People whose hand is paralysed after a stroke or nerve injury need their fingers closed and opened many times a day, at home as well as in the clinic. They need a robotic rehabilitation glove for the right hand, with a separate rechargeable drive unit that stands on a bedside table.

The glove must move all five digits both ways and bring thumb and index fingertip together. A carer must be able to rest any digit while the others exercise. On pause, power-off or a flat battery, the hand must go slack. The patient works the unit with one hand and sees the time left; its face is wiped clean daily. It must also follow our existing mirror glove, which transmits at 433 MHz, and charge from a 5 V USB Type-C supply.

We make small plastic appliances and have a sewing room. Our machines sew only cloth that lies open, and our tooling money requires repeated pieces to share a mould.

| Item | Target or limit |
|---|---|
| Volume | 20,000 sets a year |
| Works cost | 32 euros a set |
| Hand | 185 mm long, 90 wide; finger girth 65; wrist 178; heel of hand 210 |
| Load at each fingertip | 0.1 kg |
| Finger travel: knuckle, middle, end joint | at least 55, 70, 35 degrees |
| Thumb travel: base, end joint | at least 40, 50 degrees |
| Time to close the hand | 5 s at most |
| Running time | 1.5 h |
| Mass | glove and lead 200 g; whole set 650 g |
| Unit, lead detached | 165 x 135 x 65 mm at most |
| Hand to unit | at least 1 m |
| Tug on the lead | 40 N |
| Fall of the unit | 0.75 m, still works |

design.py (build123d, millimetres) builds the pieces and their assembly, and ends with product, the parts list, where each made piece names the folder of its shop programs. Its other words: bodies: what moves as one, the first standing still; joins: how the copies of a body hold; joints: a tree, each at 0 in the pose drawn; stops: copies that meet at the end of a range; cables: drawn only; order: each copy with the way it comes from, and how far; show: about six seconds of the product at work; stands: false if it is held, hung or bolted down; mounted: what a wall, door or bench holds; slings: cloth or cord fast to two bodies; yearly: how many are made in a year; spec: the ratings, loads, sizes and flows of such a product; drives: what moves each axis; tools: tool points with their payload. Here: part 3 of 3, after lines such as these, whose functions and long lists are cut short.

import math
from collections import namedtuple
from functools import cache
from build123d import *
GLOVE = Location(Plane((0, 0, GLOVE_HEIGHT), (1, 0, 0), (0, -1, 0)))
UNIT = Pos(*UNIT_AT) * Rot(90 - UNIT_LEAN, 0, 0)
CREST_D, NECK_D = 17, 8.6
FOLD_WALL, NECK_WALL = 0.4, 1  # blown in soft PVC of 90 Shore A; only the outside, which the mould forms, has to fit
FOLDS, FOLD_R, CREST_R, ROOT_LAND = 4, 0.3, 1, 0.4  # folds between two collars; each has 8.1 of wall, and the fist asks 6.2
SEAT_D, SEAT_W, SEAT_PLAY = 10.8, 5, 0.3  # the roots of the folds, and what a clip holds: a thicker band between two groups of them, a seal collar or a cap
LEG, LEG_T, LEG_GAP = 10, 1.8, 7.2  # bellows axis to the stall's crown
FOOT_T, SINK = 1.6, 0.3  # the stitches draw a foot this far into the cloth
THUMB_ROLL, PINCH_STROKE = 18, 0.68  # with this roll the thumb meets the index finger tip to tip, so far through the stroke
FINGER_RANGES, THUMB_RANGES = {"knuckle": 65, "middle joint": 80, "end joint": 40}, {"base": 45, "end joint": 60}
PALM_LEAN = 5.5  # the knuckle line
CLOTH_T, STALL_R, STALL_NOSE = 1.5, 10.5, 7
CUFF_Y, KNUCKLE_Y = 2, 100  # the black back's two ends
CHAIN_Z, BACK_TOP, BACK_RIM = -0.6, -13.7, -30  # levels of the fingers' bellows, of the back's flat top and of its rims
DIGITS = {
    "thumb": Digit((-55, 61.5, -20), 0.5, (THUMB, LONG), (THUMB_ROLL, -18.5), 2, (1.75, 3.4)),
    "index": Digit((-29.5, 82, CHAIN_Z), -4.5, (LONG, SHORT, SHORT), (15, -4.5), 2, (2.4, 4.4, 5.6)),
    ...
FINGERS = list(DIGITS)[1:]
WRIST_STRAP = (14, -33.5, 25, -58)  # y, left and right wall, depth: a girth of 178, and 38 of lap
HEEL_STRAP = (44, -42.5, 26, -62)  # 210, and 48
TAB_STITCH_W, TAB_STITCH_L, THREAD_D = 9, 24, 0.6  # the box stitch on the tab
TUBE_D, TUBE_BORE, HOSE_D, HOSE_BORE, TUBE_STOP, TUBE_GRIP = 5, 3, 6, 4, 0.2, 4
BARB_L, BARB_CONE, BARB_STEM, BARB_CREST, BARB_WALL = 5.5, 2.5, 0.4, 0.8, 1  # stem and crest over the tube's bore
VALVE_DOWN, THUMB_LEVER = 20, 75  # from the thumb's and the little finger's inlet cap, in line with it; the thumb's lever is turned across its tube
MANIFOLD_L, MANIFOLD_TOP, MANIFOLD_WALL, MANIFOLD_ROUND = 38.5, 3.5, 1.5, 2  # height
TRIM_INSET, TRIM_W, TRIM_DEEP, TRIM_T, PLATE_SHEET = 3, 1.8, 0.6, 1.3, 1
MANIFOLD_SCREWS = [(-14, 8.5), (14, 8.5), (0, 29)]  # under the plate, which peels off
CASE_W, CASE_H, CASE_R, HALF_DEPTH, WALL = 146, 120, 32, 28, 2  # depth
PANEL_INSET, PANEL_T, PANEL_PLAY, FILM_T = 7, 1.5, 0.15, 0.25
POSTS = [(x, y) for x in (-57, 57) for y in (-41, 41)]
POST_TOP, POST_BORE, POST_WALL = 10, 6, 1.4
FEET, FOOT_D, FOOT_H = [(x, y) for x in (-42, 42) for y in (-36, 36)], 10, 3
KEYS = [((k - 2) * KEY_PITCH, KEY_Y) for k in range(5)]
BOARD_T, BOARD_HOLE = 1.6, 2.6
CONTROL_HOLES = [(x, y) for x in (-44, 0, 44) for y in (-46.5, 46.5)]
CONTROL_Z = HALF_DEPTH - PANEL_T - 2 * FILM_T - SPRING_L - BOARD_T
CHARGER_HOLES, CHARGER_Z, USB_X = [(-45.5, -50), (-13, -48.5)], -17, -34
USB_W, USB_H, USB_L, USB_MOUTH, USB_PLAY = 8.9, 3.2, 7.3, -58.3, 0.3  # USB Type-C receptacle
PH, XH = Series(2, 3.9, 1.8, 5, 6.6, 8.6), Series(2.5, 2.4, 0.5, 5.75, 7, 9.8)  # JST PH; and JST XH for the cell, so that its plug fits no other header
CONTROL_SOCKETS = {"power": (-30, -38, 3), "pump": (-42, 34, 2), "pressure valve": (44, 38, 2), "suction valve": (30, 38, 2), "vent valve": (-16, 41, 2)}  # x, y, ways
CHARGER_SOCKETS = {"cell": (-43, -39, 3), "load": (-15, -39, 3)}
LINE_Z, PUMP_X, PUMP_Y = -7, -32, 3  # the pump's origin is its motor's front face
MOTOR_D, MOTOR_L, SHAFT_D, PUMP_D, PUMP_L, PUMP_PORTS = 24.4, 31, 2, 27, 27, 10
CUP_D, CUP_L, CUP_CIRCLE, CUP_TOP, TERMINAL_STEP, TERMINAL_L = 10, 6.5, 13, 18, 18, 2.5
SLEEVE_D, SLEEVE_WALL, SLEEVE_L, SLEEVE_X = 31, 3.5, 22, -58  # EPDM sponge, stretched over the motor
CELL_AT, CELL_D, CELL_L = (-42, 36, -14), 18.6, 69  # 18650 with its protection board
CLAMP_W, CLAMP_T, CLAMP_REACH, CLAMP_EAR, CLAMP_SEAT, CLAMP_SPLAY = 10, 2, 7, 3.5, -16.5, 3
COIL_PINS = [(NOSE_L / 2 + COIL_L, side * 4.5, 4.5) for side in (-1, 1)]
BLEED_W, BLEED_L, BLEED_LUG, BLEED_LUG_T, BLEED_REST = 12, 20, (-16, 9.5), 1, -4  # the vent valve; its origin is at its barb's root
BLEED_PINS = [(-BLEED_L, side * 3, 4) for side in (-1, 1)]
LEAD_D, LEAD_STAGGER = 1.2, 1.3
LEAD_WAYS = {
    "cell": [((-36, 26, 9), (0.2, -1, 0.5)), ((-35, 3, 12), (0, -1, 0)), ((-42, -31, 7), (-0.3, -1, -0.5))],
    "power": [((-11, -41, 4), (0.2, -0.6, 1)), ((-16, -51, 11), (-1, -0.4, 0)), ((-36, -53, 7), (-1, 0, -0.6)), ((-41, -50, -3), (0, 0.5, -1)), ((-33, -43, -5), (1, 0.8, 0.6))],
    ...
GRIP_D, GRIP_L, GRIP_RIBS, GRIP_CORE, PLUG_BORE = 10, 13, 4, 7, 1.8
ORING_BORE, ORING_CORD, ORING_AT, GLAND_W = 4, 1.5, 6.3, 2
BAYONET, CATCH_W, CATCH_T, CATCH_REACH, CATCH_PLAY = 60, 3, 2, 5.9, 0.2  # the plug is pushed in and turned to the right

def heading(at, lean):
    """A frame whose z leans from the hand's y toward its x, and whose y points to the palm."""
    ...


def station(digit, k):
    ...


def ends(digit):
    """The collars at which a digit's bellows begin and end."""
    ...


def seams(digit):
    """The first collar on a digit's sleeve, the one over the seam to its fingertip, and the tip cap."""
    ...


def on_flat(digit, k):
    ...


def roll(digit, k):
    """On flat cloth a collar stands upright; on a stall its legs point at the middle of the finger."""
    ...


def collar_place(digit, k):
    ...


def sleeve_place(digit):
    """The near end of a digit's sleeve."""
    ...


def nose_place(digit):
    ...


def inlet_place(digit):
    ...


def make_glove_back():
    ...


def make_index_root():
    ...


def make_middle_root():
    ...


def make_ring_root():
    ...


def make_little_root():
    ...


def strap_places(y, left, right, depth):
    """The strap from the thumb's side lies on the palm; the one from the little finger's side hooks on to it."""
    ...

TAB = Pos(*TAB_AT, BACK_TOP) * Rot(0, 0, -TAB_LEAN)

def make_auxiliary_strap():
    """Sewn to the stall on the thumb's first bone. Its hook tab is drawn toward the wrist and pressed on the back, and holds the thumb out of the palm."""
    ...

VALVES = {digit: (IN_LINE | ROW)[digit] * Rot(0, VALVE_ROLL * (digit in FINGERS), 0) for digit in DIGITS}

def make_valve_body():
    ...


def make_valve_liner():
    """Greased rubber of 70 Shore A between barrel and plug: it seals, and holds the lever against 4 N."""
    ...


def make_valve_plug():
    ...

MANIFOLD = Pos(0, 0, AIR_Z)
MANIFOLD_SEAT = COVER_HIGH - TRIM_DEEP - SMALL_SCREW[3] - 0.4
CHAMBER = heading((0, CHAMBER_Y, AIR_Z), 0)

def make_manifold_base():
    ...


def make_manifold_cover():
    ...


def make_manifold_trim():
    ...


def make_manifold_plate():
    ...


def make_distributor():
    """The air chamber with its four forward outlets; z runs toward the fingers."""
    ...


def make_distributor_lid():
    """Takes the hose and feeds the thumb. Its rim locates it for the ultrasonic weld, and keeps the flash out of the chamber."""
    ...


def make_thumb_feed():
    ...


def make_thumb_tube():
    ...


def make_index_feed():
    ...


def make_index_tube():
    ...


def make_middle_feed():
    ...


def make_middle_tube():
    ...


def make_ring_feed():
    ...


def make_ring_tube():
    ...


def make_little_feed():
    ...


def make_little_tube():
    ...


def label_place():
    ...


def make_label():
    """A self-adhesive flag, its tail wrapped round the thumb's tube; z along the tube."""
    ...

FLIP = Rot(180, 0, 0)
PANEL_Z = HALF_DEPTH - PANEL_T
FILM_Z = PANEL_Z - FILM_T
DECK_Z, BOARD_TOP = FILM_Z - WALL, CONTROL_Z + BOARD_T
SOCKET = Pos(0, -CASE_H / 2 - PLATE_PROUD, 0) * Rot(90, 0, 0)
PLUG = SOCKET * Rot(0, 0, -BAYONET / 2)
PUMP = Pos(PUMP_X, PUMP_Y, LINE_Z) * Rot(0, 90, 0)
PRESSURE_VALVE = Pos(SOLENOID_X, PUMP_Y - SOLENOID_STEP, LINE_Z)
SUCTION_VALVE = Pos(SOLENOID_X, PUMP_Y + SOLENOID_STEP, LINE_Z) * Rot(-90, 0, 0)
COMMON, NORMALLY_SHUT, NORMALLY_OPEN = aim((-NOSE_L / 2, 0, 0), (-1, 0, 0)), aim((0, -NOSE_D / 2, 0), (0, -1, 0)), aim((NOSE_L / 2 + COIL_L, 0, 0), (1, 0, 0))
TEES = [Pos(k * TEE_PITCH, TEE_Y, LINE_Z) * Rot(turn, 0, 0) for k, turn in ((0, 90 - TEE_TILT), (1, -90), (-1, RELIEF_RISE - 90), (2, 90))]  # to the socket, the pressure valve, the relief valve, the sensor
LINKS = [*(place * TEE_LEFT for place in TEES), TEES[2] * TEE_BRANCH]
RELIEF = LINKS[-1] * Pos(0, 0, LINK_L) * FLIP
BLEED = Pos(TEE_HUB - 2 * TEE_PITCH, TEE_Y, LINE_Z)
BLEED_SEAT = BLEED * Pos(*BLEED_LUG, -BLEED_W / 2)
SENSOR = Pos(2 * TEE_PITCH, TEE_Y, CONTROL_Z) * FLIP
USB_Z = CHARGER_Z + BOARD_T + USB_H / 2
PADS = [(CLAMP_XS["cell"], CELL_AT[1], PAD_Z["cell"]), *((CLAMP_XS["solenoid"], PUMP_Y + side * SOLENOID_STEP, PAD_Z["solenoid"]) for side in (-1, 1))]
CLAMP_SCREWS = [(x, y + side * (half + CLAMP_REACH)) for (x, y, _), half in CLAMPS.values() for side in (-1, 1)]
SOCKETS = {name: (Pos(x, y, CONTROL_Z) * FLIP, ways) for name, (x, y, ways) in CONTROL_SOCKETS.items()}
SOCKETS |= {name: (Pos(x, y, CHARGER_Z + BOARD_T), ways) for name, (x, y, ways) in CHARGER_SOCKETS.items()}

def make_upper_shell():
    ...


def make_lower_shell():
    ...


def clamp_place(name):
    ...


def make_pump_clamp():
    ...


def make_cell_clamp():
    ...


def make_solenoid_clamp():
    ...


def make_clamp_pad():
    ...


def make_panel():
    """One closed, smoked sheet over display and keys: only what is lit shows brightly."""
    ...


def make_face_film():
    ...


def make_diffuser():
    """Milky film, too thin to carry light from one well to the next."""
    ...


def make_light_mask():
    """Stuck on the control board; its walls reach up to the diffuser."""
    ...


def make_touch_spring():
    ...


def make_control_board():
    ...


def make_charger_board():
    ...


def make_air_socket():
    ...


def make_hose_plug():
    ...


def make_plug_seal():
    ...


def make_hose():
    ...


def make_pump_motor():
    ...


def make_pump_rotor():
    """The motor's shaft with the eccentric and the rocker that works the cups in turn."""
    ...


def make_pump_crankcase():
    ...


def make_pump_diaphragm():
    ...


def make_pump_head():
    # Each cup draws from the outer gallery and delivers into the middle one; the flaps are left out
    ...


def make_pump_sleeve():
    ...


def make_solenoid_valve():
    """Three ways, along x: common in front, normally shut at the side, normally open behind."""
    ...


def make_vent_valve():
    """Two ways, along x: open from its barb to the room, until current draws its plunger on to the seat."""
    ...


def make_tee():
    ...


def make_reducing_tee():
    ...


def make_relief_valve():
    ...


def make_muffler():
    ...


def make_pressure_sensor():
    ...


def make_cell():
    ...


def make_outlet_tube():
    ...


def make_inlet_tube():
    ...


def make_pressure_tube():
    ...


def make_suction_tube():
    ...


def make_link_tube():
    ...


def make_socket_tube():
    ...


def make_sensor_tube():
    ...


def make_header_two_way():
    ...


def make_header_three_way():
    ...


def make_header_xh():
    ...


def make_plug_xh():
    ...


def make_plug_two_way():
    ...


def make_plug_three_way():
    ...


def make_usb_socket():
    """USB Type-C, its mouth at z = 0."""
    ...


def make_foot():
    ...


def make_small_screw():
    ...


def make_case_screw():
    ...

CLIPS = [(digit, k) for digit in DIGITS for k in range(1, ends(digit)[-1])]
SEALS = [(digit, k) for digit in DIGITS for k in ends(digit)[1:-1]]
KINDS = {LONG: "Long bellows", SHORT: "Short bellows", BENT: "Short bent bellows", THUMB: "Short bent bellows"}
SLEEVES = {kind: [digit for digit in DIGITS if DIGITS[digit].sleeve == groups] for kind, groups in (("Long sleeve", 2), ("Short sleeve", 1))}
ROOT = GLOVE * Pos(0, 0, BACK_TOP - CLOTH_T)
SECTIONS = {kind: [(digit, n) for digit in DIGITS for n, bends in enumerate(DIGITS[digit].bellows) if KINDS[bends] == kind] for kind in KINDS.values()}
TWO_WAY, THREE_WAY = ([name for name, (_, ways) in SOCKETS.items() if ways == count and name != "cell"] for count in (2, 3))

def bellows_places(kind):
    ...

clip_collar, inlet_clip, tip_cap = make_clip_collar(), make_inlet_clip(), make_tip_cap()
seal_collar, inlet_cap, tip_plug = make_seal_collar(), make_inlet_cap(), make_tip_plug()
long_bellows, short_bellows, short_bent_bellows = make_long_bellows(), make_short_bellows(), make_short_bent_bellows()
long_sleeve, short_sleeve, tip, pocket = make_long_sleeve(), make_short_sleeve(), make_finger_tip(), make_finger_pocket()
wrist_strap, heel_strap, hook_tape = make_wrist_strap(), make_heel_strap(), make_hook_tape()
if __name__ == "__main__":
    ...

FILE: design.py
    valve_body, valve_liner, valve_plug = make_valve_body(), make_valve_liner(), make_valve_plug()
    small_screw, case_screw, foot, spring = make_small_screw(), make_case_screw(), make_foot(), make_touch_spring()
    solenoid, plain_tee, link, pad = make_solenoid_valve(), make_tee(), make_link_tube(), make_clamp_pad()
    header_two, header_three, plug_two, plug_three = make_header_two_way(), make_header_three_way(), make_plug_two_way(), make_plug_three_way()
    assembly = Compound(children=[
        GLOVE * make_glove_back(),  # Glove back-1
        *[GLOVE * place * wrist_strap for place in strap_places(*WRIST_STRAP)],  # Wrist strap
        *[GLOVE * place * heel_strap for place in strap_places(*HEEL_STRAP)],  # Heel strap
        *[GLOVE * strap_places(*sizes)[1] * hook_tape for sizes in (WRIST_STRAP, HEEL_STRAP)],  # Hook tape
        GLOVE * TAB * make_auxiliary_strap(),  # Auxiliary strap-1
        ROOT * make_index_root(),  # Index root-1
        ROOT * make_middle_root(),  # Middle root-1
        ROOT * make_ring_root(),  # Ring root-1
        ROOT * make_little_root(),  # Little root-1
        *[GLOVE * sleeve_place(digit) * long_sleeve for digit in SLEEVES["Long sleeve"]],  # Long sleeve
        *[GLOVE * sleeve_place(digit) * short_sleeve for digit in SLEEVES["Short sleeve"]],  # Short sleeve
        *[GLOVE * nose_place(digit) * tip for digit in DIGITS],  # Finger tip
        *[GLOVE * nose_place(digit) * pocket for digit in DIGITS],  # Finger pocket
        *[place * long_bellows for place in bellows_places("Long bellows")],  # Long bellows
        *[place * short_bellows for place in bellows_places("Short bellows")],  # Short bellows
        *[place * short_bent_bellows for place in bellows_places("Short bent bellows")],  # Short bent bellows
        *[GLOVE * inlet_place(digit) * inlet_clip for digit in DIGITS],  # Inlet clip
        *[GLOVE * collar_place(digit, 0) * inlet_cap for digit in DIGITS],  # Inlet cap
        *[GLOVE * collar_place(digit, k) * clip_collar for digit, k in CLIPS],  # Clip collar
        *[GLOVE * collar_place(digit, k) * seal_collar for digit, k in SEALS],  # Seal collar
        *[GLOVE * collar_place(digit, ends(digit)[-1]) * tip_cap for digit in DIGITS],  # Tip cap
        *[GLOVE * collar_place(digit, ends(digit)[-1]) * FLIP * tip_plug for digit in DIGITS],  # Tip plug
        *[GLOVE * VALVES[digit] * valve_body for digit in DIGITS],  # Valve body
        *[GLOVE * VALVES[digit] * valve_liner for digit in DIGITS],  # Valve liner
        *[GLOVE * VALVES[digit] * Rot(0, 0, THUMB_LEVER * (digit == "thumb")) * valve_plug for digit in DIGITS],  # Valve plug
        GLOVE * make_thumb_feed(),  # Thumb feed-1
        GLOVE * make_thumb_tube(),  # Thumb tube-1
        GLOVE * make_index_feed(),  # Index feed-1
        GLOVE * make_index_tube(),  # Index tube-1
        GLOVE * make_middle_feed(),  # Middle feed-1
        GLOVE * make_middle_tube(),  # Middle tube-1
        GLOVE * make_ring_feed(),  # Ring feed-1
        GLOVE * make_ring_tube(),  # Ring tube-1
        GLOVE * make_little_feed(),  # Little feed-1
        GLOVE * make_little_tube(),  # Little tube-1
        GLOVE * label_place() * make_label(),  # Label-1
        GLOVE * MANIFOLD * make_manifold_base(),  # Manifold base-1
        GLOVE * MANIFOLD * make_manifold_cover(),  # Manifold cover-1
        GLOVE * Pos(0, 0, MANIFOLD_TOP - TRIM_DEEP) * make_manifold_trim(),  # Manifold trim-1
        GLOVE * Pos(0, 0, MANIFOLD_TOP - TRIM_DEEP) * make_manifold_plate(),  # Manifold plate-1
        GLOVE * CHAMBER * make_distributor(),  # Distributor-1
        GLOVE * CHAMBER * make_distributor_lid(),  # Distributor lid-1
        *[GLOVE * MANIFOLD * Pos(x, y, MANIFOLD_SEAT) * small_screw for x, y in MANIFOLD_SCREWS],  # Small screw
        make_hose(),  # Hose-1
        UNIT * PLUG * make_hose_plug(),  # Hose plug-1
        UNIT * SOCKET * Pos(0, 0, -ORING_AT) * make_plug_seal(),  # Plug seal-1
        UNIT * SOCKET * make_air_socket(),  # Air socket-1
        UNIT * make_lower_shell(),  # Lower shell-1
        UNIT * make_upper_shell(),  # Upper shell-1
        UNIT * Pos(0, 0, PANEL_Z) * make_panel(),  # Panel-1
        UNIT * Pos(0, 0, FILM_Z) * make_face_film(),  # Face film-1
        UNIT * Pos(0, 0, FILM_Z - FILM_T) * make_diffuser(),  # Diffuser-1
        UNIT * Pos(0, 0, BOARD_TOP) * make_light_mask(),  # Light mask-1
        UNIT * Pos(0, 0, CONTROL_Z) * make_control_board(),  # Control board-1
        *[UNIT * Pos(x, y, BOARD_TOP) * spring for x, y in KEYS],  # Touch spring
        *[UNIT * Pos(x, y, CONTROL_Z) * FLIP * small_screw for x, y in CONTROL_HOLES],  # Small screw
        UNIT * SENSOR * make_pressure_sensor(),  # Pressure sensor-1
        UNIT * Pos(0, 0, CHARGER_Z) * make_charger_board(),  # Charger board-1
        *[UNIT * Pos(x, y, CHARGER_Z + BOARD_T) * small_screw for x, y in CHARGER_HOLES],  # Small screw
        UNIT * Pos(USB_X, USB_MOUTH, USB_Z) * Rot(90, 0, 0) * make_usb_socket(),  # USB socket-1
        *[UNIT * SOCKETS[name][0] * header_two for name in TWO_WAY],  # Header two way
        *[UNIT * SOCKETS[name][0] * header_three for name in THREE_WAY],  # Header three way
        *[UNIT * SOCKETS[name][0] * plug_two for name in TWO_WAY],  # Plug two way
        *[UNIT * SOCKETS[name][0] * plug_three for name in THREE_WAY],  # Plug three way
        UNIT * SOCKETS["cell"][0] * make_header_xh(),  # Header XH-1
        UNIT * SOCKETS["cell"][0] * make_plug_xh(),  # Plug XH-1
        UNIT * PUMP * make_pump_motor(),  # Pump motor-1
        UNIT * PUMP * make_pump_rotor(),  # Pump rotor-1
        UNIT * PUMP * make_pump_crankcase(),  # Pump crankcase-1
        UNIT * PUMP * make_pump_diaphragm(),  # Pump diaphragm-1
        UNIT * PUMP * make_pump_head(),  # Pump head-1
        UNIT * PUMP * Pos(0, 0, SLEEVE_X - PUMP_X) * make_pump_sleeve(),  # Pump sleeve-1
        UNIT * PRESSURE_VALVE * solenoid,  # Solenoid valve-1
        UNIT * SUCTION_VALVE * solenoid,  # Solenoid valve-2
        UNIT * SUCTION_VALVE * NORMALLY_SHUT * Pos(0, 0, TUBE_STOP) * make_muffler(),  # Muffler-1
        UNIT * RELIEF * make_relief_valve(),  # Relief valve-1
        UNIT * BLEED * make_vent_valve(),  # Vent valve-1
        UNIT * BLEED_SEAT * Pos(0, 0, BLEED_LUG_T) * small_screw,  # Small screw-12
        *[UNIT * place * plain_tee for place in TEES[:-1]],  # Tee
        UNIT * TEES[-1] * make_reducing_tee(),  # Reducing tee-1
        *[UNIT * place * link for place in LINKS],  # Link tube
        UNIT * make_outlet_tube(),  # Outlet tube-1
        UNIT * make_inlet_tube(),  # Inlet tube-1
        UNIT * make_pressure_tube(),  # Pressure tube-1
        UNIT * make_suction_tube(),  # Suction tube-1
        UNIT * make_socket_tube(),  # Socket tube-1
        UNIT * make_sensor_tube(),  # Sensor tube-1
        UNIT * Pos(*CELL_AT) * Rot(0, 90, 0) * make_cell(),  # Cell-1

        UNIT * clamp_place("pump") * make_pump_clamp(),  # Pump clamp-1
        UNIT * clamp_place("cell") * make_cell_clamp(),  # Cell clamp-1
        UNIT * clamp_place("solenoid") * make_solenoid_clamp(),  # Solenoid clamp-1
        *[UNIT * Pos(*at) * pad for at in PADS],  # Clamp pad
        *[UNIT * Pos(x, y, CLAMP_SEAT + CLAMP_T) * case_screw for x, y in CLAMP_SCREWS],  # Case screw
        *[UNIT * Pos(x, y, POST_TOP - WALL) * FLIP * case_screw for x, y in POSTS],  # Case screw
        *[UNIT * Pos(x, y, -HALF_DEPTH) * foot for x, y in FEET],  # Foot
    ])


# ---------------------------------------------------------------- Product
BLUE_CLOTH, BLUE_THREAD, BLACK_CLOTH, BLUE, BLACK, WHITE = "#1630e0 fabric", "#0f22a8 fabric", "#101012 fabric", "#3a42ad plastic", "#161616 plastic", "white plastic"


def made(material, finish, *names, **more):
    return {name: {"folder": name.lower().replace(" ", "_"), "material": material, "finish": finish, **more} for name in names}


def bought(what, material, finish, *names, **more):
    return {name: {"bought": what, "material": material, "finish": finish, **more} for name in names}


def copies(name, first, last):
    return [f"{name}-{k}" for k in range(first, last + 1)]


def own(digit, name):
    """The copy of a piece that each digit has once."""
    return f"{name}-{list(DIGITS).index(digit) + 1}"


def collar(digit, k):
    """What is sewn to the glove there."""
    return f"Clip collar-{CLIPS.index((digit, k)) + 1}" if (digit, k) in CLIPS else own(digit, "Tip cap" if k else "Inlet clip")


def fitting(digit, k):
    """What a bellows is cemented into there."""
    return f"Seal collar-{SEALS.index((digit, k)) + 1}" if (digit, k) in SEALS else own(digit, "Tip plug" if k else "Inlet cap")


def section(digit, n):
    kind = KINDS[DIGITS[digit].bellows[n]]
    return f"{kind}-{SECTIONS[kind].index((digit, n)) + 1}"


def panels(digit):
    """A digit's cloth, a piece for each of its joints."""
    sleeve = next(f"{kind}-{digits.index(digit) + 1}" for kind, digits in SLEEVES.items() if digit in digits)
    return [*([f"{digit.title()} root-1"] if digit in FINGERS else []), sleeve, own(digit, "Finger tip")]


def cloth_under(digit, k):
    """What a collar is sewn to."""
    (first, seam, _), (*root, sleeve, tip) = seams(digit), panels(digit)
    if k < first:
        return root if station(digit, k).position.Y > KNUCKLE_Y else ["Glove back-1"]
    return [sleeve] * (k <= seam) + [tip] * (k >= seam)


def point(place, at=(0, 0, 0)):
    return [round(v, 2) for v in (place * Pos(*at)).position]


def toward(place, way):
    return [round(v, 4) for v in (place * Pos(*way)).position - place.position]


def put(names, place, way, travel=30):
    return {"put": [names] if isinstance(names, str) else names, "from": toward(place, way), "travel": travel}


def worked_on(*names):
    return [{"put": [name], "in_place": "threaded"} for name in names]


OUT, IN, AHEAD, BACK, RIGHT, LEFT = (0, 0, 1), (0, 0, -1), (0, 1, 0), (0, -1, 0), (1, 0, 0), (-1, 0, 0)
PRESSURE, RELIEF_PRESSURE, SUCTION, MOST_SUCTION = 0.08, 0.09, 0.05, 0.055  # N/mm2; the pump stalls at 0.1 and at the most suction
STROKE_SECONDS = 4.5  # for 0.15 l of free air, on the pump's falling curve
PISTON = math.pi / 4 * ((CREST_D + SEAT_D) / 2 - 2 * FOLD_WALL) ** 2  # a bellows' working area, inside its wall
FOLD_STIFFNESS, JOINT_FOLDS = 1.1, 2 * FOLDS  # N that a fold's wall takes back, per square of the mm that it has opened; two groups share a joint's bend
bodies = {"glove and unit": ["Glove back-1"], "pump rotor": ["Pump rotor-1"]}
joins, joints, slings, drives, stops, sewing, actuators, cables = [], [], [], [], [], [], [], []
STILL = "glove and unit"


def torque(lever, reach, pressure, suction):
    """N m at a joint: the lesser of closing, at the end of its stroke against the folds' walls, and of opening."""
    thrust = PISTON * pressure - FOLD_STIFFNESS * (lever * math.radians(reach) / JOINT_FOLDS) ** 2
    return round(min(thrust, PISTON * suction) * lever / 1000, 3)


def box_stitch():
    """The seam on the auxiliary strap's tab."""
    half, top = TAB_STITCH_W / 2, GLOVE * TAB * Pos(0, 0, CLOTH_T)
    spots = [((half, 0), AHEAD), ((half, TAB_STITCH_L), AHEAD), ((0, TAB_STITCH_L + half), LEFT), ((-half, TAB_STITCH_L), BACK), ((-half, 0), BACK), ((0, -half), RIGHT), ((half, 0), AHEAD)]
    return {"d": THREAD_D, "finish": BLUE_THREAD, "through": [[STILL, point(top, spot), toward(top, way)] for spot, way in spots]}


for digit in DIGITS:
    name, cuts, ranges = digit.title(), ends(digit), THUMB_RANGES if digit == "thumb" else FINGER_RANGES
    links = [STILL, *(f"{digit} {bone}" for bone in (("first bone", "tip") if digit == "thumb" else ("first bone", "second bone", "tip")))]
    cloth, pocket_name, steps = panels(digit), own(digit, "Finger pocket"), [{"put": [fitting(digit, 0)]}]
    for n, (joint, reach) in enumerate(ranges.items()):
        (first, last), at = cuts[n:n + 2], DIGITS[digit].joints[n]
        bodies[links[n]] += [section(digit, n), cloth[n], *(collar(digit, k) for k in range(first + 1, last) if k < at)]
        bodies[links[n + 1]] = [fitting(digit, last), *(collar(digit, k) for k in range(first + 1, last + 1) if k > at)]
        # The thumb bends toward its collars' feet, the fingers square to the palm
        drop = DIGITS[digit].inlet[2] + SINK - BACK_TOP if on_flat(digit, at) else LEG + CLOTH_T / 2
        slant = THUMB_ROLL * (digit == "thumb")
        hinge = heading((collar_place(digit, at) * Pos(0, drop, 0)).position, PALM_LEAN if joint == "knuckle" else DIGITS[digit].stall[1]) * Rot(0, 0, -slant)
        joints.append({"name": f"{digit} {joint}", "type": "hinge", "on": links[n], "moves": links[n + 1], "at": point(GLOVE * hinge),
                       "axis": toward(GLOVE * hinge, LEFT), "range": [0, reach], "flexes": section(digit, n)})
        # All joints of all open digits share one pressure, and none is driven alone
        lever = drop * math.cos(math.radians(roll(digit, at) - slant))
        rated, peak = torque(lever, reach, PRESSURE, SUCTION), torque(lever, reach, RELIEF_PRESSURE, MOST_SUCTION)
        drives.append({"joint": f"{digit} {joint}", "by": [section(digit, n), fitting(digit, last)], "rated": rated, "peak": peak, "speed": round(reach / STROKE_SECONDS)})
        slings.append([cloth[n], links[n], links[n + 1]])
        joins += [[section(digit, n), fitting(digit, k), "glue"] if k in cuts else [section(digit, n), collar(digit, k), "snap"] for k in range(first, last + 1)]
        joins += [[cloth[n], cloth[n - 1] if n else "Glove back-1", "sew"]]
        steps += [put(section(digit, n), GLOVE * station(digit, first), OUT, 6), put(fitting(digit, last), GLOVE * station(digit, last), OUT, 6)]
    joins += [[collar(digit, k), piece, "sew"] for k in range(cuts[-1] + 1) for piece in cloth_under(digit, k)]
    joins += [[fitting(digit, k), collar(digit, k), "snap"] for k in cuts]
    bodies[links[-2]].append(pocket_name)
    slings.append([pocket_name, *links[-2:]])
    joins += [[pocket_name, piece, "sew"] for piece in cloth[-2:]]
    stall = GLOVE * nose_place(digit)
    sewing += [*(put(piece, stall, OUT) for piece in cloth[-2:]), put(collar(digit, cuts[-1]), GLOVE * station(digit, cuts[-1]), OUT),
               put([collar(digit, k) for k in range(1, cuts[-1])], GLOVE * collar_place(digit, seams(digit)[0]), BACK),
               put(collar(digit, 0), GLOVE * inlet_place(digit), BACK), put(pocket_name, GLOVE, IN, 15)]
    actuators += [{"group": f"{digit} actuator", "steps": steps}, put(f"@{digit} actuator", GLOVE * inlet_place(digit), BACK, 40)]

    valve, plug, feed = own(digit, "Valve body"), own(digit, "Valve plug"), "Distributor lid-1" if digit == "thumb" else "Distributor-1"
    turn = [-THUMB_LEVER, 90 - THUMB_LEVER] if digit == "thumb" else [0, 90]
    bodies[f"{digit} lever"] = [plug]
    joints.append({"name": f"{digit} valve", "type": "hinge", "on": STILL, "moves": f"{digit} lever", "at": point(GLOVE * VALVES[digit]), "axis": toward(GLOVE * VALVES[digit], OUT), "range": turn, "holds_by": [plug, own(digit, "Valve liner")]})
    stops += [{"joint": f"{digit} valve", "at": angle, "between": [plug, valve]} for angle in turn]
    joins += [[own(digit, "Valve liner"), valve, "press"], [plug, valve, "snap"]]
    joins += [[f"{name} feed-1", feed, "press"], [f"{name} feed-1", valve, "press"], [f"{name} tube-1", valve, "press"], [f"{name} tube-1", fitting(digit, 0), "press"]]

joints.append({"name": "pump", "type": "hinge", "on": STILL, "moves": "pump rotor", "at": point(UNIT * PUMP), "axis": toward(UNIT * PUMP, OUT)})
drives.append({"joint": "pump", "by": ["Pump motor-1", "Pump rotor-1"], "rated": 0.004, "peak": 0.015, "speed": 27000})

AIR_LINE = {  # each tube in the unit, and the two barbs that it joins
    "Outlet tube-1": ("Pump head-1", "Solenoid valve-1"), "Inlet tube-1": ("Pump head-1", "Solenoid valve-2"),
    "Pressure tube-1": ("Solenoid valve-1", "Tee-2"), "Suction tube-1": ("Solenoid valve-2", "Reducing tee-1"),
    "Link tube-1": ("Tee-1", "Tee-3"), "Link tube-2": ("Tee-2", "Tee-1"), "Link tube-3": ("Tee-3", "Vent valve-1"),
    "Link tube-4": ("Reducing tee-1", "Tee-2"), "Link tube-5": ("Tee-3", "Relief valve-1"),
    "Socket tube-1": ("Tee-1", "Air socket-1"), "Sensor tube-1": ("Reducing tee-1", "Pressure sensor-1"), "Hose-1": ("Distributor lid-1", "Hose plug-1"),
}
ROOTS = [panels(finger)[0] for finger in FINGERS]
STRAPS = [*copies("Wrist strap", 1, 2), *copies("Heel strap", 1, 2)]
HEADERS = {name: f"{ways} way-{listed.index(name) + 1}" for ways, listed in (("two", TWO_WAY), ("three", THREE_WAY)) for name in listed} | {"cell": "XH-1"}
joins += [[tube, end, "press"] for tube, pair in AIR_LINE.items() for end in pair]
joins += [[*pair, "sew"] for pair in zip(ROOTS, ROOTS[1:])]
joins += [[strap_name, "Glove back-1", "sew"] for strap_name in STRAPS]
joins += [[tape, strap_name, "sew"] for tape, strap_name in zip(copies("Hook tape", 1, 2), STRAPS[1::2])]
joins += [["Auxiliary strap-1", panels("thumb")[0], "sew"], ["Auxiliary strap-1", "Glove back-1", "sew"]]  # on the back the tab holds by its hook face
slings.append(["Auxiliary strap-1", STILL, "thumb first bone"])
cables.append(box_stitch())
joins += [["Hose-1", half, "clamp"] for half in ("Manifold base-1", "Manifold cover-1")]
joins += [[f"Header {HEADERS[name]}", "Control board-1" if name in CONTROL_SOCKETS else "Charger board-1", "solder"] for name in SOCKETS]
joins += [[f"Plug {which}", f"Header {which}", "press"] for which in HEADERS.values()]  # a friction lock that is unplugged by hand
joins += [[spring_name, "Control board-1", "solder"] for spring_name in copies("Touch spring", 1, 5)]
joins += [[pad_name, f"{held} clamp-1", "glue"] for pad_name, held in zip(copies("Clamp pad", 1, 3), ("Cell", "Solenoid", "Solenoid"))]
joins += [[foot_name, "Lower shell-1", "glue"] for foot_name in copies("Foot", 1, 4)]
joins += [
    ["Manifold base-1", "Glove back-1", "glue"], ["Manifold trim-1", "Manifold cover-1", "glue"], ["Manifold plate-1", "Manifold cover-1", "glue"],
    ["Distributor-1", "Distributor lid-1", "weld"], ["Label-1", "Thumb feed-1", "glue"],
    ["Plug seal-1", "Air socket-1", "press"],
    ["Face film-1", "Upper shell-1", "glue"], ["Panel-1", "Face film-1", "glue"], ["Diffuser-1", "Face film-1", "glue"],
    ["Light mask-1", "Control board-1", "glue"], ["Pressure sensor-1", "Control board-1", "solder"],
    ["USB socket-1", "Charger board-1", "solder"], ["Pump sleeve-1", "Pump motor-1", "press"], ["Muffler-1", "Solenoid valve-2", "press"],
]

PUMP_PARTS = ["Pump motor-1", "Pump rotor-1", "Pump crankcase-1", "Pump diaphragm-1", "Pump head-1"]
order = [
    {"put": ["Lower shell-1"]},
    {"group": "charger", "steps": [{"put": ["Charger board-1"]}, put(["USB socket-1", *(f"Header {HEADERS[name]}" for name in CHARGER_SOCKETS)], UNIT, OUT, 10)]},
    {"put": ["@charger"], "path": [toward(UNIT, (0, 2.5, 0)), toward(UNIT, (0, 0, 50))]}, put(copies("Small screw", 10, 11), UNIT, OUT, 40),
    {"group": "air line", "steps": [{"put": ["Tee-2"]}, *(put(name, UNIT, LEFT, 8) for name in ("Link tube-2", "Tee-1", "Link tube-1", "Tee-3", "Link tube-3", "Vent valve-1")),
                                    *(put(name, UNIT * TEES[2], OUT, 8) for name in ("Link tube-5", "Relief valve-1")), put("Link tube-4", UNIT, RIGHT, 8), put("Reducing tee-1", UNIT, RIGHT, 8)]},
    {"group": "air set", "steps": [{"put": PUMP_PARTS}, put("Pump sleeve-1", UNIT, LEFT, 35), put(["Outlet tube-1", "Inlet tube-1"], UNIT, RIGHT, 8),
                                   put(["Solenoid valve-1", "Solenoid valve-2"], UNIT, RIGHT, 8), put("Muffler-1", UNIT, OUT, 8),
                                   put("Pressure tube-1", UNIT, BACK, 8), put("@air line", UNIT, BACK, 8), *worked_on("Suction tube-1")]},
    put("@air set", UNIT, OUT, 45), put("Small screw-12", UNIT, OUT, 40), put(["Cell-1", "Air socket-1"], UNIT, OUT, 45), *worked_on("Socket tube-1"),
    {"group": "cell clamp", "steps": [{"put": ["Cell clamp-1"]}, put("Clamp pad-1", UNIT, IN, 20)]},
    {"group": "solenoid clamp", "steps": [{"put": ["Solenoid clamp-1"]}, put(copies("Clamp pad", 2, 3), UNIT, IN, 20)]},
    *(put(name, UNIT, OUT, 40) for name in ("Pump clamp-1", "@cell clamp", "@solenoid clamp")), put(copies("Case screw", 1, 6), UNIT, OUT, 40),
    put([f"Plug {HEADERS[name]}" for name in CHARGER_SOCKETS], UNIT, OUT, 30),
    {"group": "control", "steps": [{"put": ["Control board-1"]}, put(["Pressure sensor-1", *(f"Header {HEADERS[name]}" for name in CONTROL_SOCKETS)], UNIT, IN, 12),
                                   put([*copies("Touch spring", 1, 5), "Light mask-1"], UNIT, OUT, 10)]},
    {"group": "face", "steps": [{"put": ["Panel-1"]}, put("Face film-1", UNIT, IN, 5), put("Diffuser-1", UNIT, IN, 5)]},
    {"group": "top", "steps": [{"put": ["Upper shell-1"]}, put("@face", UNIT, OUT, 10), put("@control", UNIT, IN, 35),
                               put(copies("Small screw", 4, 9), UNIT, IN, 30), put([f"Plug {HEADERS[name]}" for name in CONTROL_SOCKETS], UNIT, IN, 25)]},
    # The top's five plugs and the sensor tube go on while it is held over the lower shell; they are listed before it
    *worked_on("Sensor tube-1"), put("@top", UNIT, OUT, 30), put(copies("Case screw", 7, 10), UNIT, IN, 50), put(copies("Foot", 1, 4), UNIT, IN, 10),
    *({"group": f"{digit} valve", "steps": [{"put": [own(digit, "Valve body")]}, *(put(own(digit, part), GLOVE * VALVES[digit], OUT, 15) for part in ("Valve liner", "Valve plug"))]} for digit in DIGITS),
    {"group": "harness", "steps": [  # pushed together and tested for leaks on the bench, as each actuator is
        {"put": ["Distributor-1"]}, put("Distributor lid-1", GLOVE, BACK, 10), put([f"{finger.title()} feed-1" for finger in FINGERS], GLOVE, AHEAD, 8), *worked_on("Thumb feed-1"),
        *(put(part, GLOVE * VALVES[digit], AHEAD, 8) for digit in DIGITS for part in (f"@{digit} valve", f"{digit.title()} tube-1")),
        {"put": ["Label-1"], "in_place": "wound"}, put("Manifold base-1", GLOVE, IN, 15)]},
    *({"group": f"hook strap {k}", "steps": [{"put": [strap_name]}, put(f"Hook tape-{k}", GLOVE, OUT, 5)]} for k, strap_name in enumerate(STRAPS[1::2], 1)),
    {"group": "glove", "steps": [  # caps and clips are sewn on before sleeves and pockets are closed, and all sewing is done before anything that holds air goes on
        {"put": ["Glove back-1"]}, *(put(root, GLOVE, OUT, 10) for root in ROOTS), *sewing, put(STRAPS[::2], GLOVE, IN), put("@hook strap 1", GLOVE, IN), put("@hook strap 2", GLOVE, IN), put("Auxiliary strap-1", GLOVE, OUT, 30),
        *actuators, {"put": ["@harness"], "path": [toward(GLOVE, (0, -BARB_L - 1, 0)), toward(GLOVE, (0, 0, 40))]}]},
    put("@glove", GLOVE, OUT, 50),
    {"group": "plug", "steps": [{"put": ["Hose plug-1"]}, put("Plug seal-1", UNIT * SOCKET, IN, 6)]},
    put("@plug", UNIT * SOCKET, OUT, 15) | {"turn": {"at": point(UNIT * SOCKET), "axis": toward(UNIT * SOCKET, OUT), "angle": BAYONET}}, *worked_on("Hose-1"),
    put("Manifold cover-1", GLOVE, OUT, 20), put(copies("Small screw", 1, 3), GLOVE, OUT, 15), put("Manifold trim-1", GLOVE, OUT, 5), put("Manifold plate-1", GLOVE, OUT, 5),
]

RED_LEAD, BLACK_LEAD, SIGNAL_LEAD = "#c01818 rubber", "black rubber", "#e8d020 rubber"


def in_unit(place, at=(0, 0, 0), way=OUT):
    return [STILL, point(UNIT * place, at), toward(UNIT * place, way)]


def at_plug(name, pin, way):
    """Where a lead enters (IN) or leaves (OUT) the back of its plug."""
    (place, ways), series = SOCKETS[name], XH if name == "cell" else PH
    return in_unit(place, ((pin - (ways - 1) / 2) * series.pitch, 0, series.plug_top), way)


def lead(name, pin, finish, start):
    """One core of a harness, from where it starts to its plug, beside its neighbours."""
    ways = [in_unit(Pos(pin * PH.pitch, 0, pin * LEAD_STAGGER), at, way) for at, way in LEAD_WAYS[name]]
    return {"d": LEAD_D, "finish": finish, "through": [start, *ways, at_plug(name, pin, IN)]}


for pin, finish in enumerate((RED_LEAD, SIGNAL_LEAD, BLACK_LEAD)):
    cables += [lead("cell", pin, finish, in_unit(Pos(*CELL_AT), ((pin + 1) * PH.pitch, 0, CELL_D / 2))), lead("power", pin, finish, at_plug("load", pin, OUT))]
for pin, finish in enumerate((RED_LEAD, BLACK_LEAD)):
    cables.append(lead("pump", pin, finish, in_unit(PUMP, (0, (pin - 0.5) * TERMINAL_STEP, LEAD_D / 2 - MOTOR_L - TERMINAL_L), LEFT)))
    for name, valve in (("pressure valve", PRESSURE_VALVE), ("suction valve", SUCTION_VALVE)):
        cables.append(lead(name, pin, finish, in_unit(valve * Pos(*COIL_PINS[pin]), (TERMINAL_L - LEAD_D / 2, 0, 0))))
    cables.append(lead("vent valve", pin, finish, in_unit(BLEED * Pos(*BLEED_PINS[pin]), (LEAD_D / 2 - TERMINAL_L, 0, 0))))

PINCH = {f"{digit} {joint}": round(PINCH_STROKE * reach) for digit, ranges in (("thumb", THUMB_RANGES), ("index", FINGER_RANGES)) for joint, reach in ranges.items()}
FIST = PINCH | {f"{finger} {joint}": round(0.85 * reach) for finger in FINGERS[1:] for joint, reach in FINGER_RANGES.items()}
PUMP_NAME = "three-cup diaphragm air pump with 370 motor, 3.7 V 3.5 W, 4 l/min, +100 and -55 kPa"

product = {
    "name": "Pneumatic hand rehabilitation glove with pump unit",
    "yearly": 20000,
    "pieces": {
        **made("fabric", BLACK_CLOTH, "Glove back", "Wrist strap", "Heel strap"),
        **made("fabric", BLUE_CLOTH, "Auxiliary strap", *(f"{finger.title()} root" for finger in FINGERS), *SLEEVES, "Finger tip", "Finger pocket"),
        **made("PVC", "#1c1c1c rubber", *SECTIONS, flexible=True),
        **made("ABS", BLACK, "Inlet cap", "Seal collar", "Tip plug", "Manifold base", "Manifold cover", "Distributor", "Distributor lid", "Air socket", "Light mask"),
        **made("ABS", BLACK, "Pump clamp", "Cell clamp", "Solenoid clamp"),
        **made("PA6", BLACK, "Clip collar", "Inlet clip", "Tip cap"), **made("rubber NBR", "black rubber", "Valve liner"), **made("acetal (POM)", WHITE, "Valve body", "Valve plug", "Hose plug"),
        **made("ABS", "#dedad2 paint", "Manifold trim"), **made("ABS", "#4a423c plastic", "Manifold plate"), **made("PET", WHITE, "Label", flexible=True),
        **made("ABS", BLUE, "Upper shell", "Lower shell"), **made("acrylic", "#9a9aa0 clear", "Panel"), **made("PET", "#030304 plastic", "Face film"), **made("PET", WHITE, "Diffuser"),
        **made("FR4", "green plastic", "Control board", "Charger board"), **made("spring steel", "tin", "Touch spring"), **made("foam", "black foam", "Pump sleeve", "Clamp pad"),
        **bought("hook tape 20 wide, cut to 32", "fabric", BLACK_CLOTH, "Hook tape"),
        **bought("polyurethane tube 5 x 3", "TPU", "black rubber", *(f"{digit.title()} feed" for digit in DIGITS), tube=TUBE_D),
        **bought("black silicone tube 5 x 3", "silicone", "black rubber", *(f"{digit.title()} tube" for digit in DIGITS), tube=TUBE_D),
        **bought("polyurethane hose 6 x 4, 1.2 m", "TPU", "black rubber", "Hose", tube=HOSE_D),
        **bought("silicone tube 5 x 3", "silicone", "#e6e6e0 rubber", "Outlet tube", "Inlet tube", "Pressure tube", "Suction tube", "Link tube", "Socket tube", tube=TUBE_D),
        **bought("silicone tube 5 x 2.5", "silicone", "#e6e6e0 rubber", "Sensor tube", tube=TUBE_D),
        **bought(PUMP_NAME, "steel", "zinc steel", "Pump motor", grams=44), **bought(PUMP_NAME, "steel", "steel", "Pump rotor", grams=6),
        **bought(PUMP_NAME, "ABS", WHITE, "Pump crankcase", "Pump head"), **bought(PUMP_NAME, "rubber EPDM", "black rubber", "Pump diaphragm"),
        **bought("miniature 3/2 solenoid air valve 3.7 V 0.8 W", "steel", "zinc steel", "Solenoid valve", grams=16),
        **bought("miniature 2/2 solenoid air valve, normally open, 3.7 V 0.4 W", "steel", "zinc steel", "Vent valve", grams=11),
        **bought("spring relief valve 90 kPa, barb 3 mm", "acetal (POM)", WHITE, "Relief valve"), **bought("push-on porous air muffler 3 mm", "HDPE", WHITE, "Muffler"),
        **bought("barbed tee 3 mm", "PP", WHITE, "Tee"), **bought("barbed reducing tee 3 x 2.5 x 3 mm", "PP", WHITE, "Reducing tee"),
        **bought("pressure sensor XGZP6859D, -100 to 200 kPa, I2C, 2.5 to 5.5 V", "PBT-GF30", BLACK, "Pressure sensor"),
        **bought("lithium-ion cell 18650, 3.7 V 2600 mAh, with protection board, thermistor and leads", "steel", "#2a6fd0 plastic", "Cell", grams=48),
        **bought("JST PH header, 2 ways, 2 A", "PA6", WHITE, "Header two way"), **bought("JST PH header, 3 ways, 2 A", "PA6", WHITE, "Header three way"),
        **bought("JST PH plug, 2 ways", "PA6", WHITE, "Plug two way"), **bought("JST PH plug, 3 ways", "PA6", WHITE, "Plug three way"),
        **bought("JST XH header, 3 ways, 3 A", "PA6", WHITE, "Header XH"), **bought("JST XH plug, 3 ways", "PA6", WHITE, "Plug XH"),
        **bought("USB Type-C receptacle, 6 pins, 5 V 3 A", "stainless steel 304", "stainless steel", "USB socket", grams=1),
        **bought("ORING 4x1.5", "rubber NBR", "black rubber", "Plug seal"),
        "Foot": {"bought": "FOOT 10x3"}, "Small screw": {"bought": "TAPPING 2.2x6.5"}, "Case screw": {"bought": "TAPPING 2.9x9.5"},
    },
    "bodies": bodies,
    "joins": joins,
    "joints": joints,
    "stops": stops,
    "slings": slings,
    "drives": drives,
    "tools": [{"on": own(digit, "Tip cap"), "at": point(GLOVE * nose_place(digit)), "payload_kg": 0.1} for digit in DIGITS],  # an estimate: the load is the wearer's limp finger
    # USB 5 V, 0.5 A: receptacle with 5.1 kilohm from each CC pin to ground, TP4056 charger with the cell's thermistor, "cell" plug.
    # Cell 3.7 V, 2 A at most: its protection board, "cell" plug, resettable fuse, "load" plug, "power" plug on the control board.
    #   Pump motor, 0.95 A: AO3400A with a flyback diode, "pump" plug. Each reversing valve, 0.22 A, and the vent valve, 0.11 A: the same, on plugs of their names.
    # Logic 3.7 V, 0.1 A, behind a choke: ATmega328PB with five touch springs, 52 lamps on a decoder and seven column switches, the buzzer, the pressure sensor
    #   and the 433 MHz receiver for the mirror glove, which is a unit of its own. All are on the control board; no wire goes to the glove.
    #   Switched off, the controller shuts the receiver down and sleeps until the power key is touched: about 0.03 mA in all.
    #   The power and pause keys drop all four drivers. Without current the vent valve is open, and lets both pressure and suction out of the glove
    "cables": cables,
    "order": order,
    "show": [
        {"move": {"thumb valve": -THUMB_LEVER}, "light": True, "seconds": 0.6},
        {"move": FIST | {"pump": 1440}, "seconds": 1.7},
        {"move": dict.fromkeys(FIST, 0) | {"pump": 2880}, "seconds": 1.3},
        {"move": {f"{finger} valve": 90 for finger in FINGERS[1:]}, "seconds": 0.6},
        {"move": PINCH | {"pump": 3960}, "seconds": 1.2},
        {"move": dict.fromkeys(PINCH, 0) | {"pump": 5040}, "seconds": 1},
    ],
    "spec": {
        "grams": 570,
        "volts": 3.7, "watts": 5.8, "run_hours": 1.5,
        "loads": [
            {"in": "Distributor-1", "bar": 1.25},  # proof pressure
            {"joint": "index valve", "newton_metres": 0.3},  # finger and thumb, against the stop
            {"on": "Hose plug-1", "newtons": 40, "way": toward(UNIT * SOCKET, OUT), "at": point(UNIT * SOCKET, (0, 0, GRIP_L))},  # a tug on the hose
        ],
        "flows": [{"of": "air", "bar": 1, "in": point(UNIT * PRESSURE_VALVE * NORMALLY_SHUT), "out": point(GLOVE * station(digit, ends(digit)[-1] - 0.5)), "bore": 1.3,
                   "open": {f"{digit} valve": -THUMB_LEVER * (digit == "thumb")}, "shut": {f"{digit} valve": 90 - THUMB_LEVER * (digit == "thumb")}} for digit in DIGITS],
    },
    "stands": False,
    "mounted": ["Lower shell-1", "Glove back-1"],
}
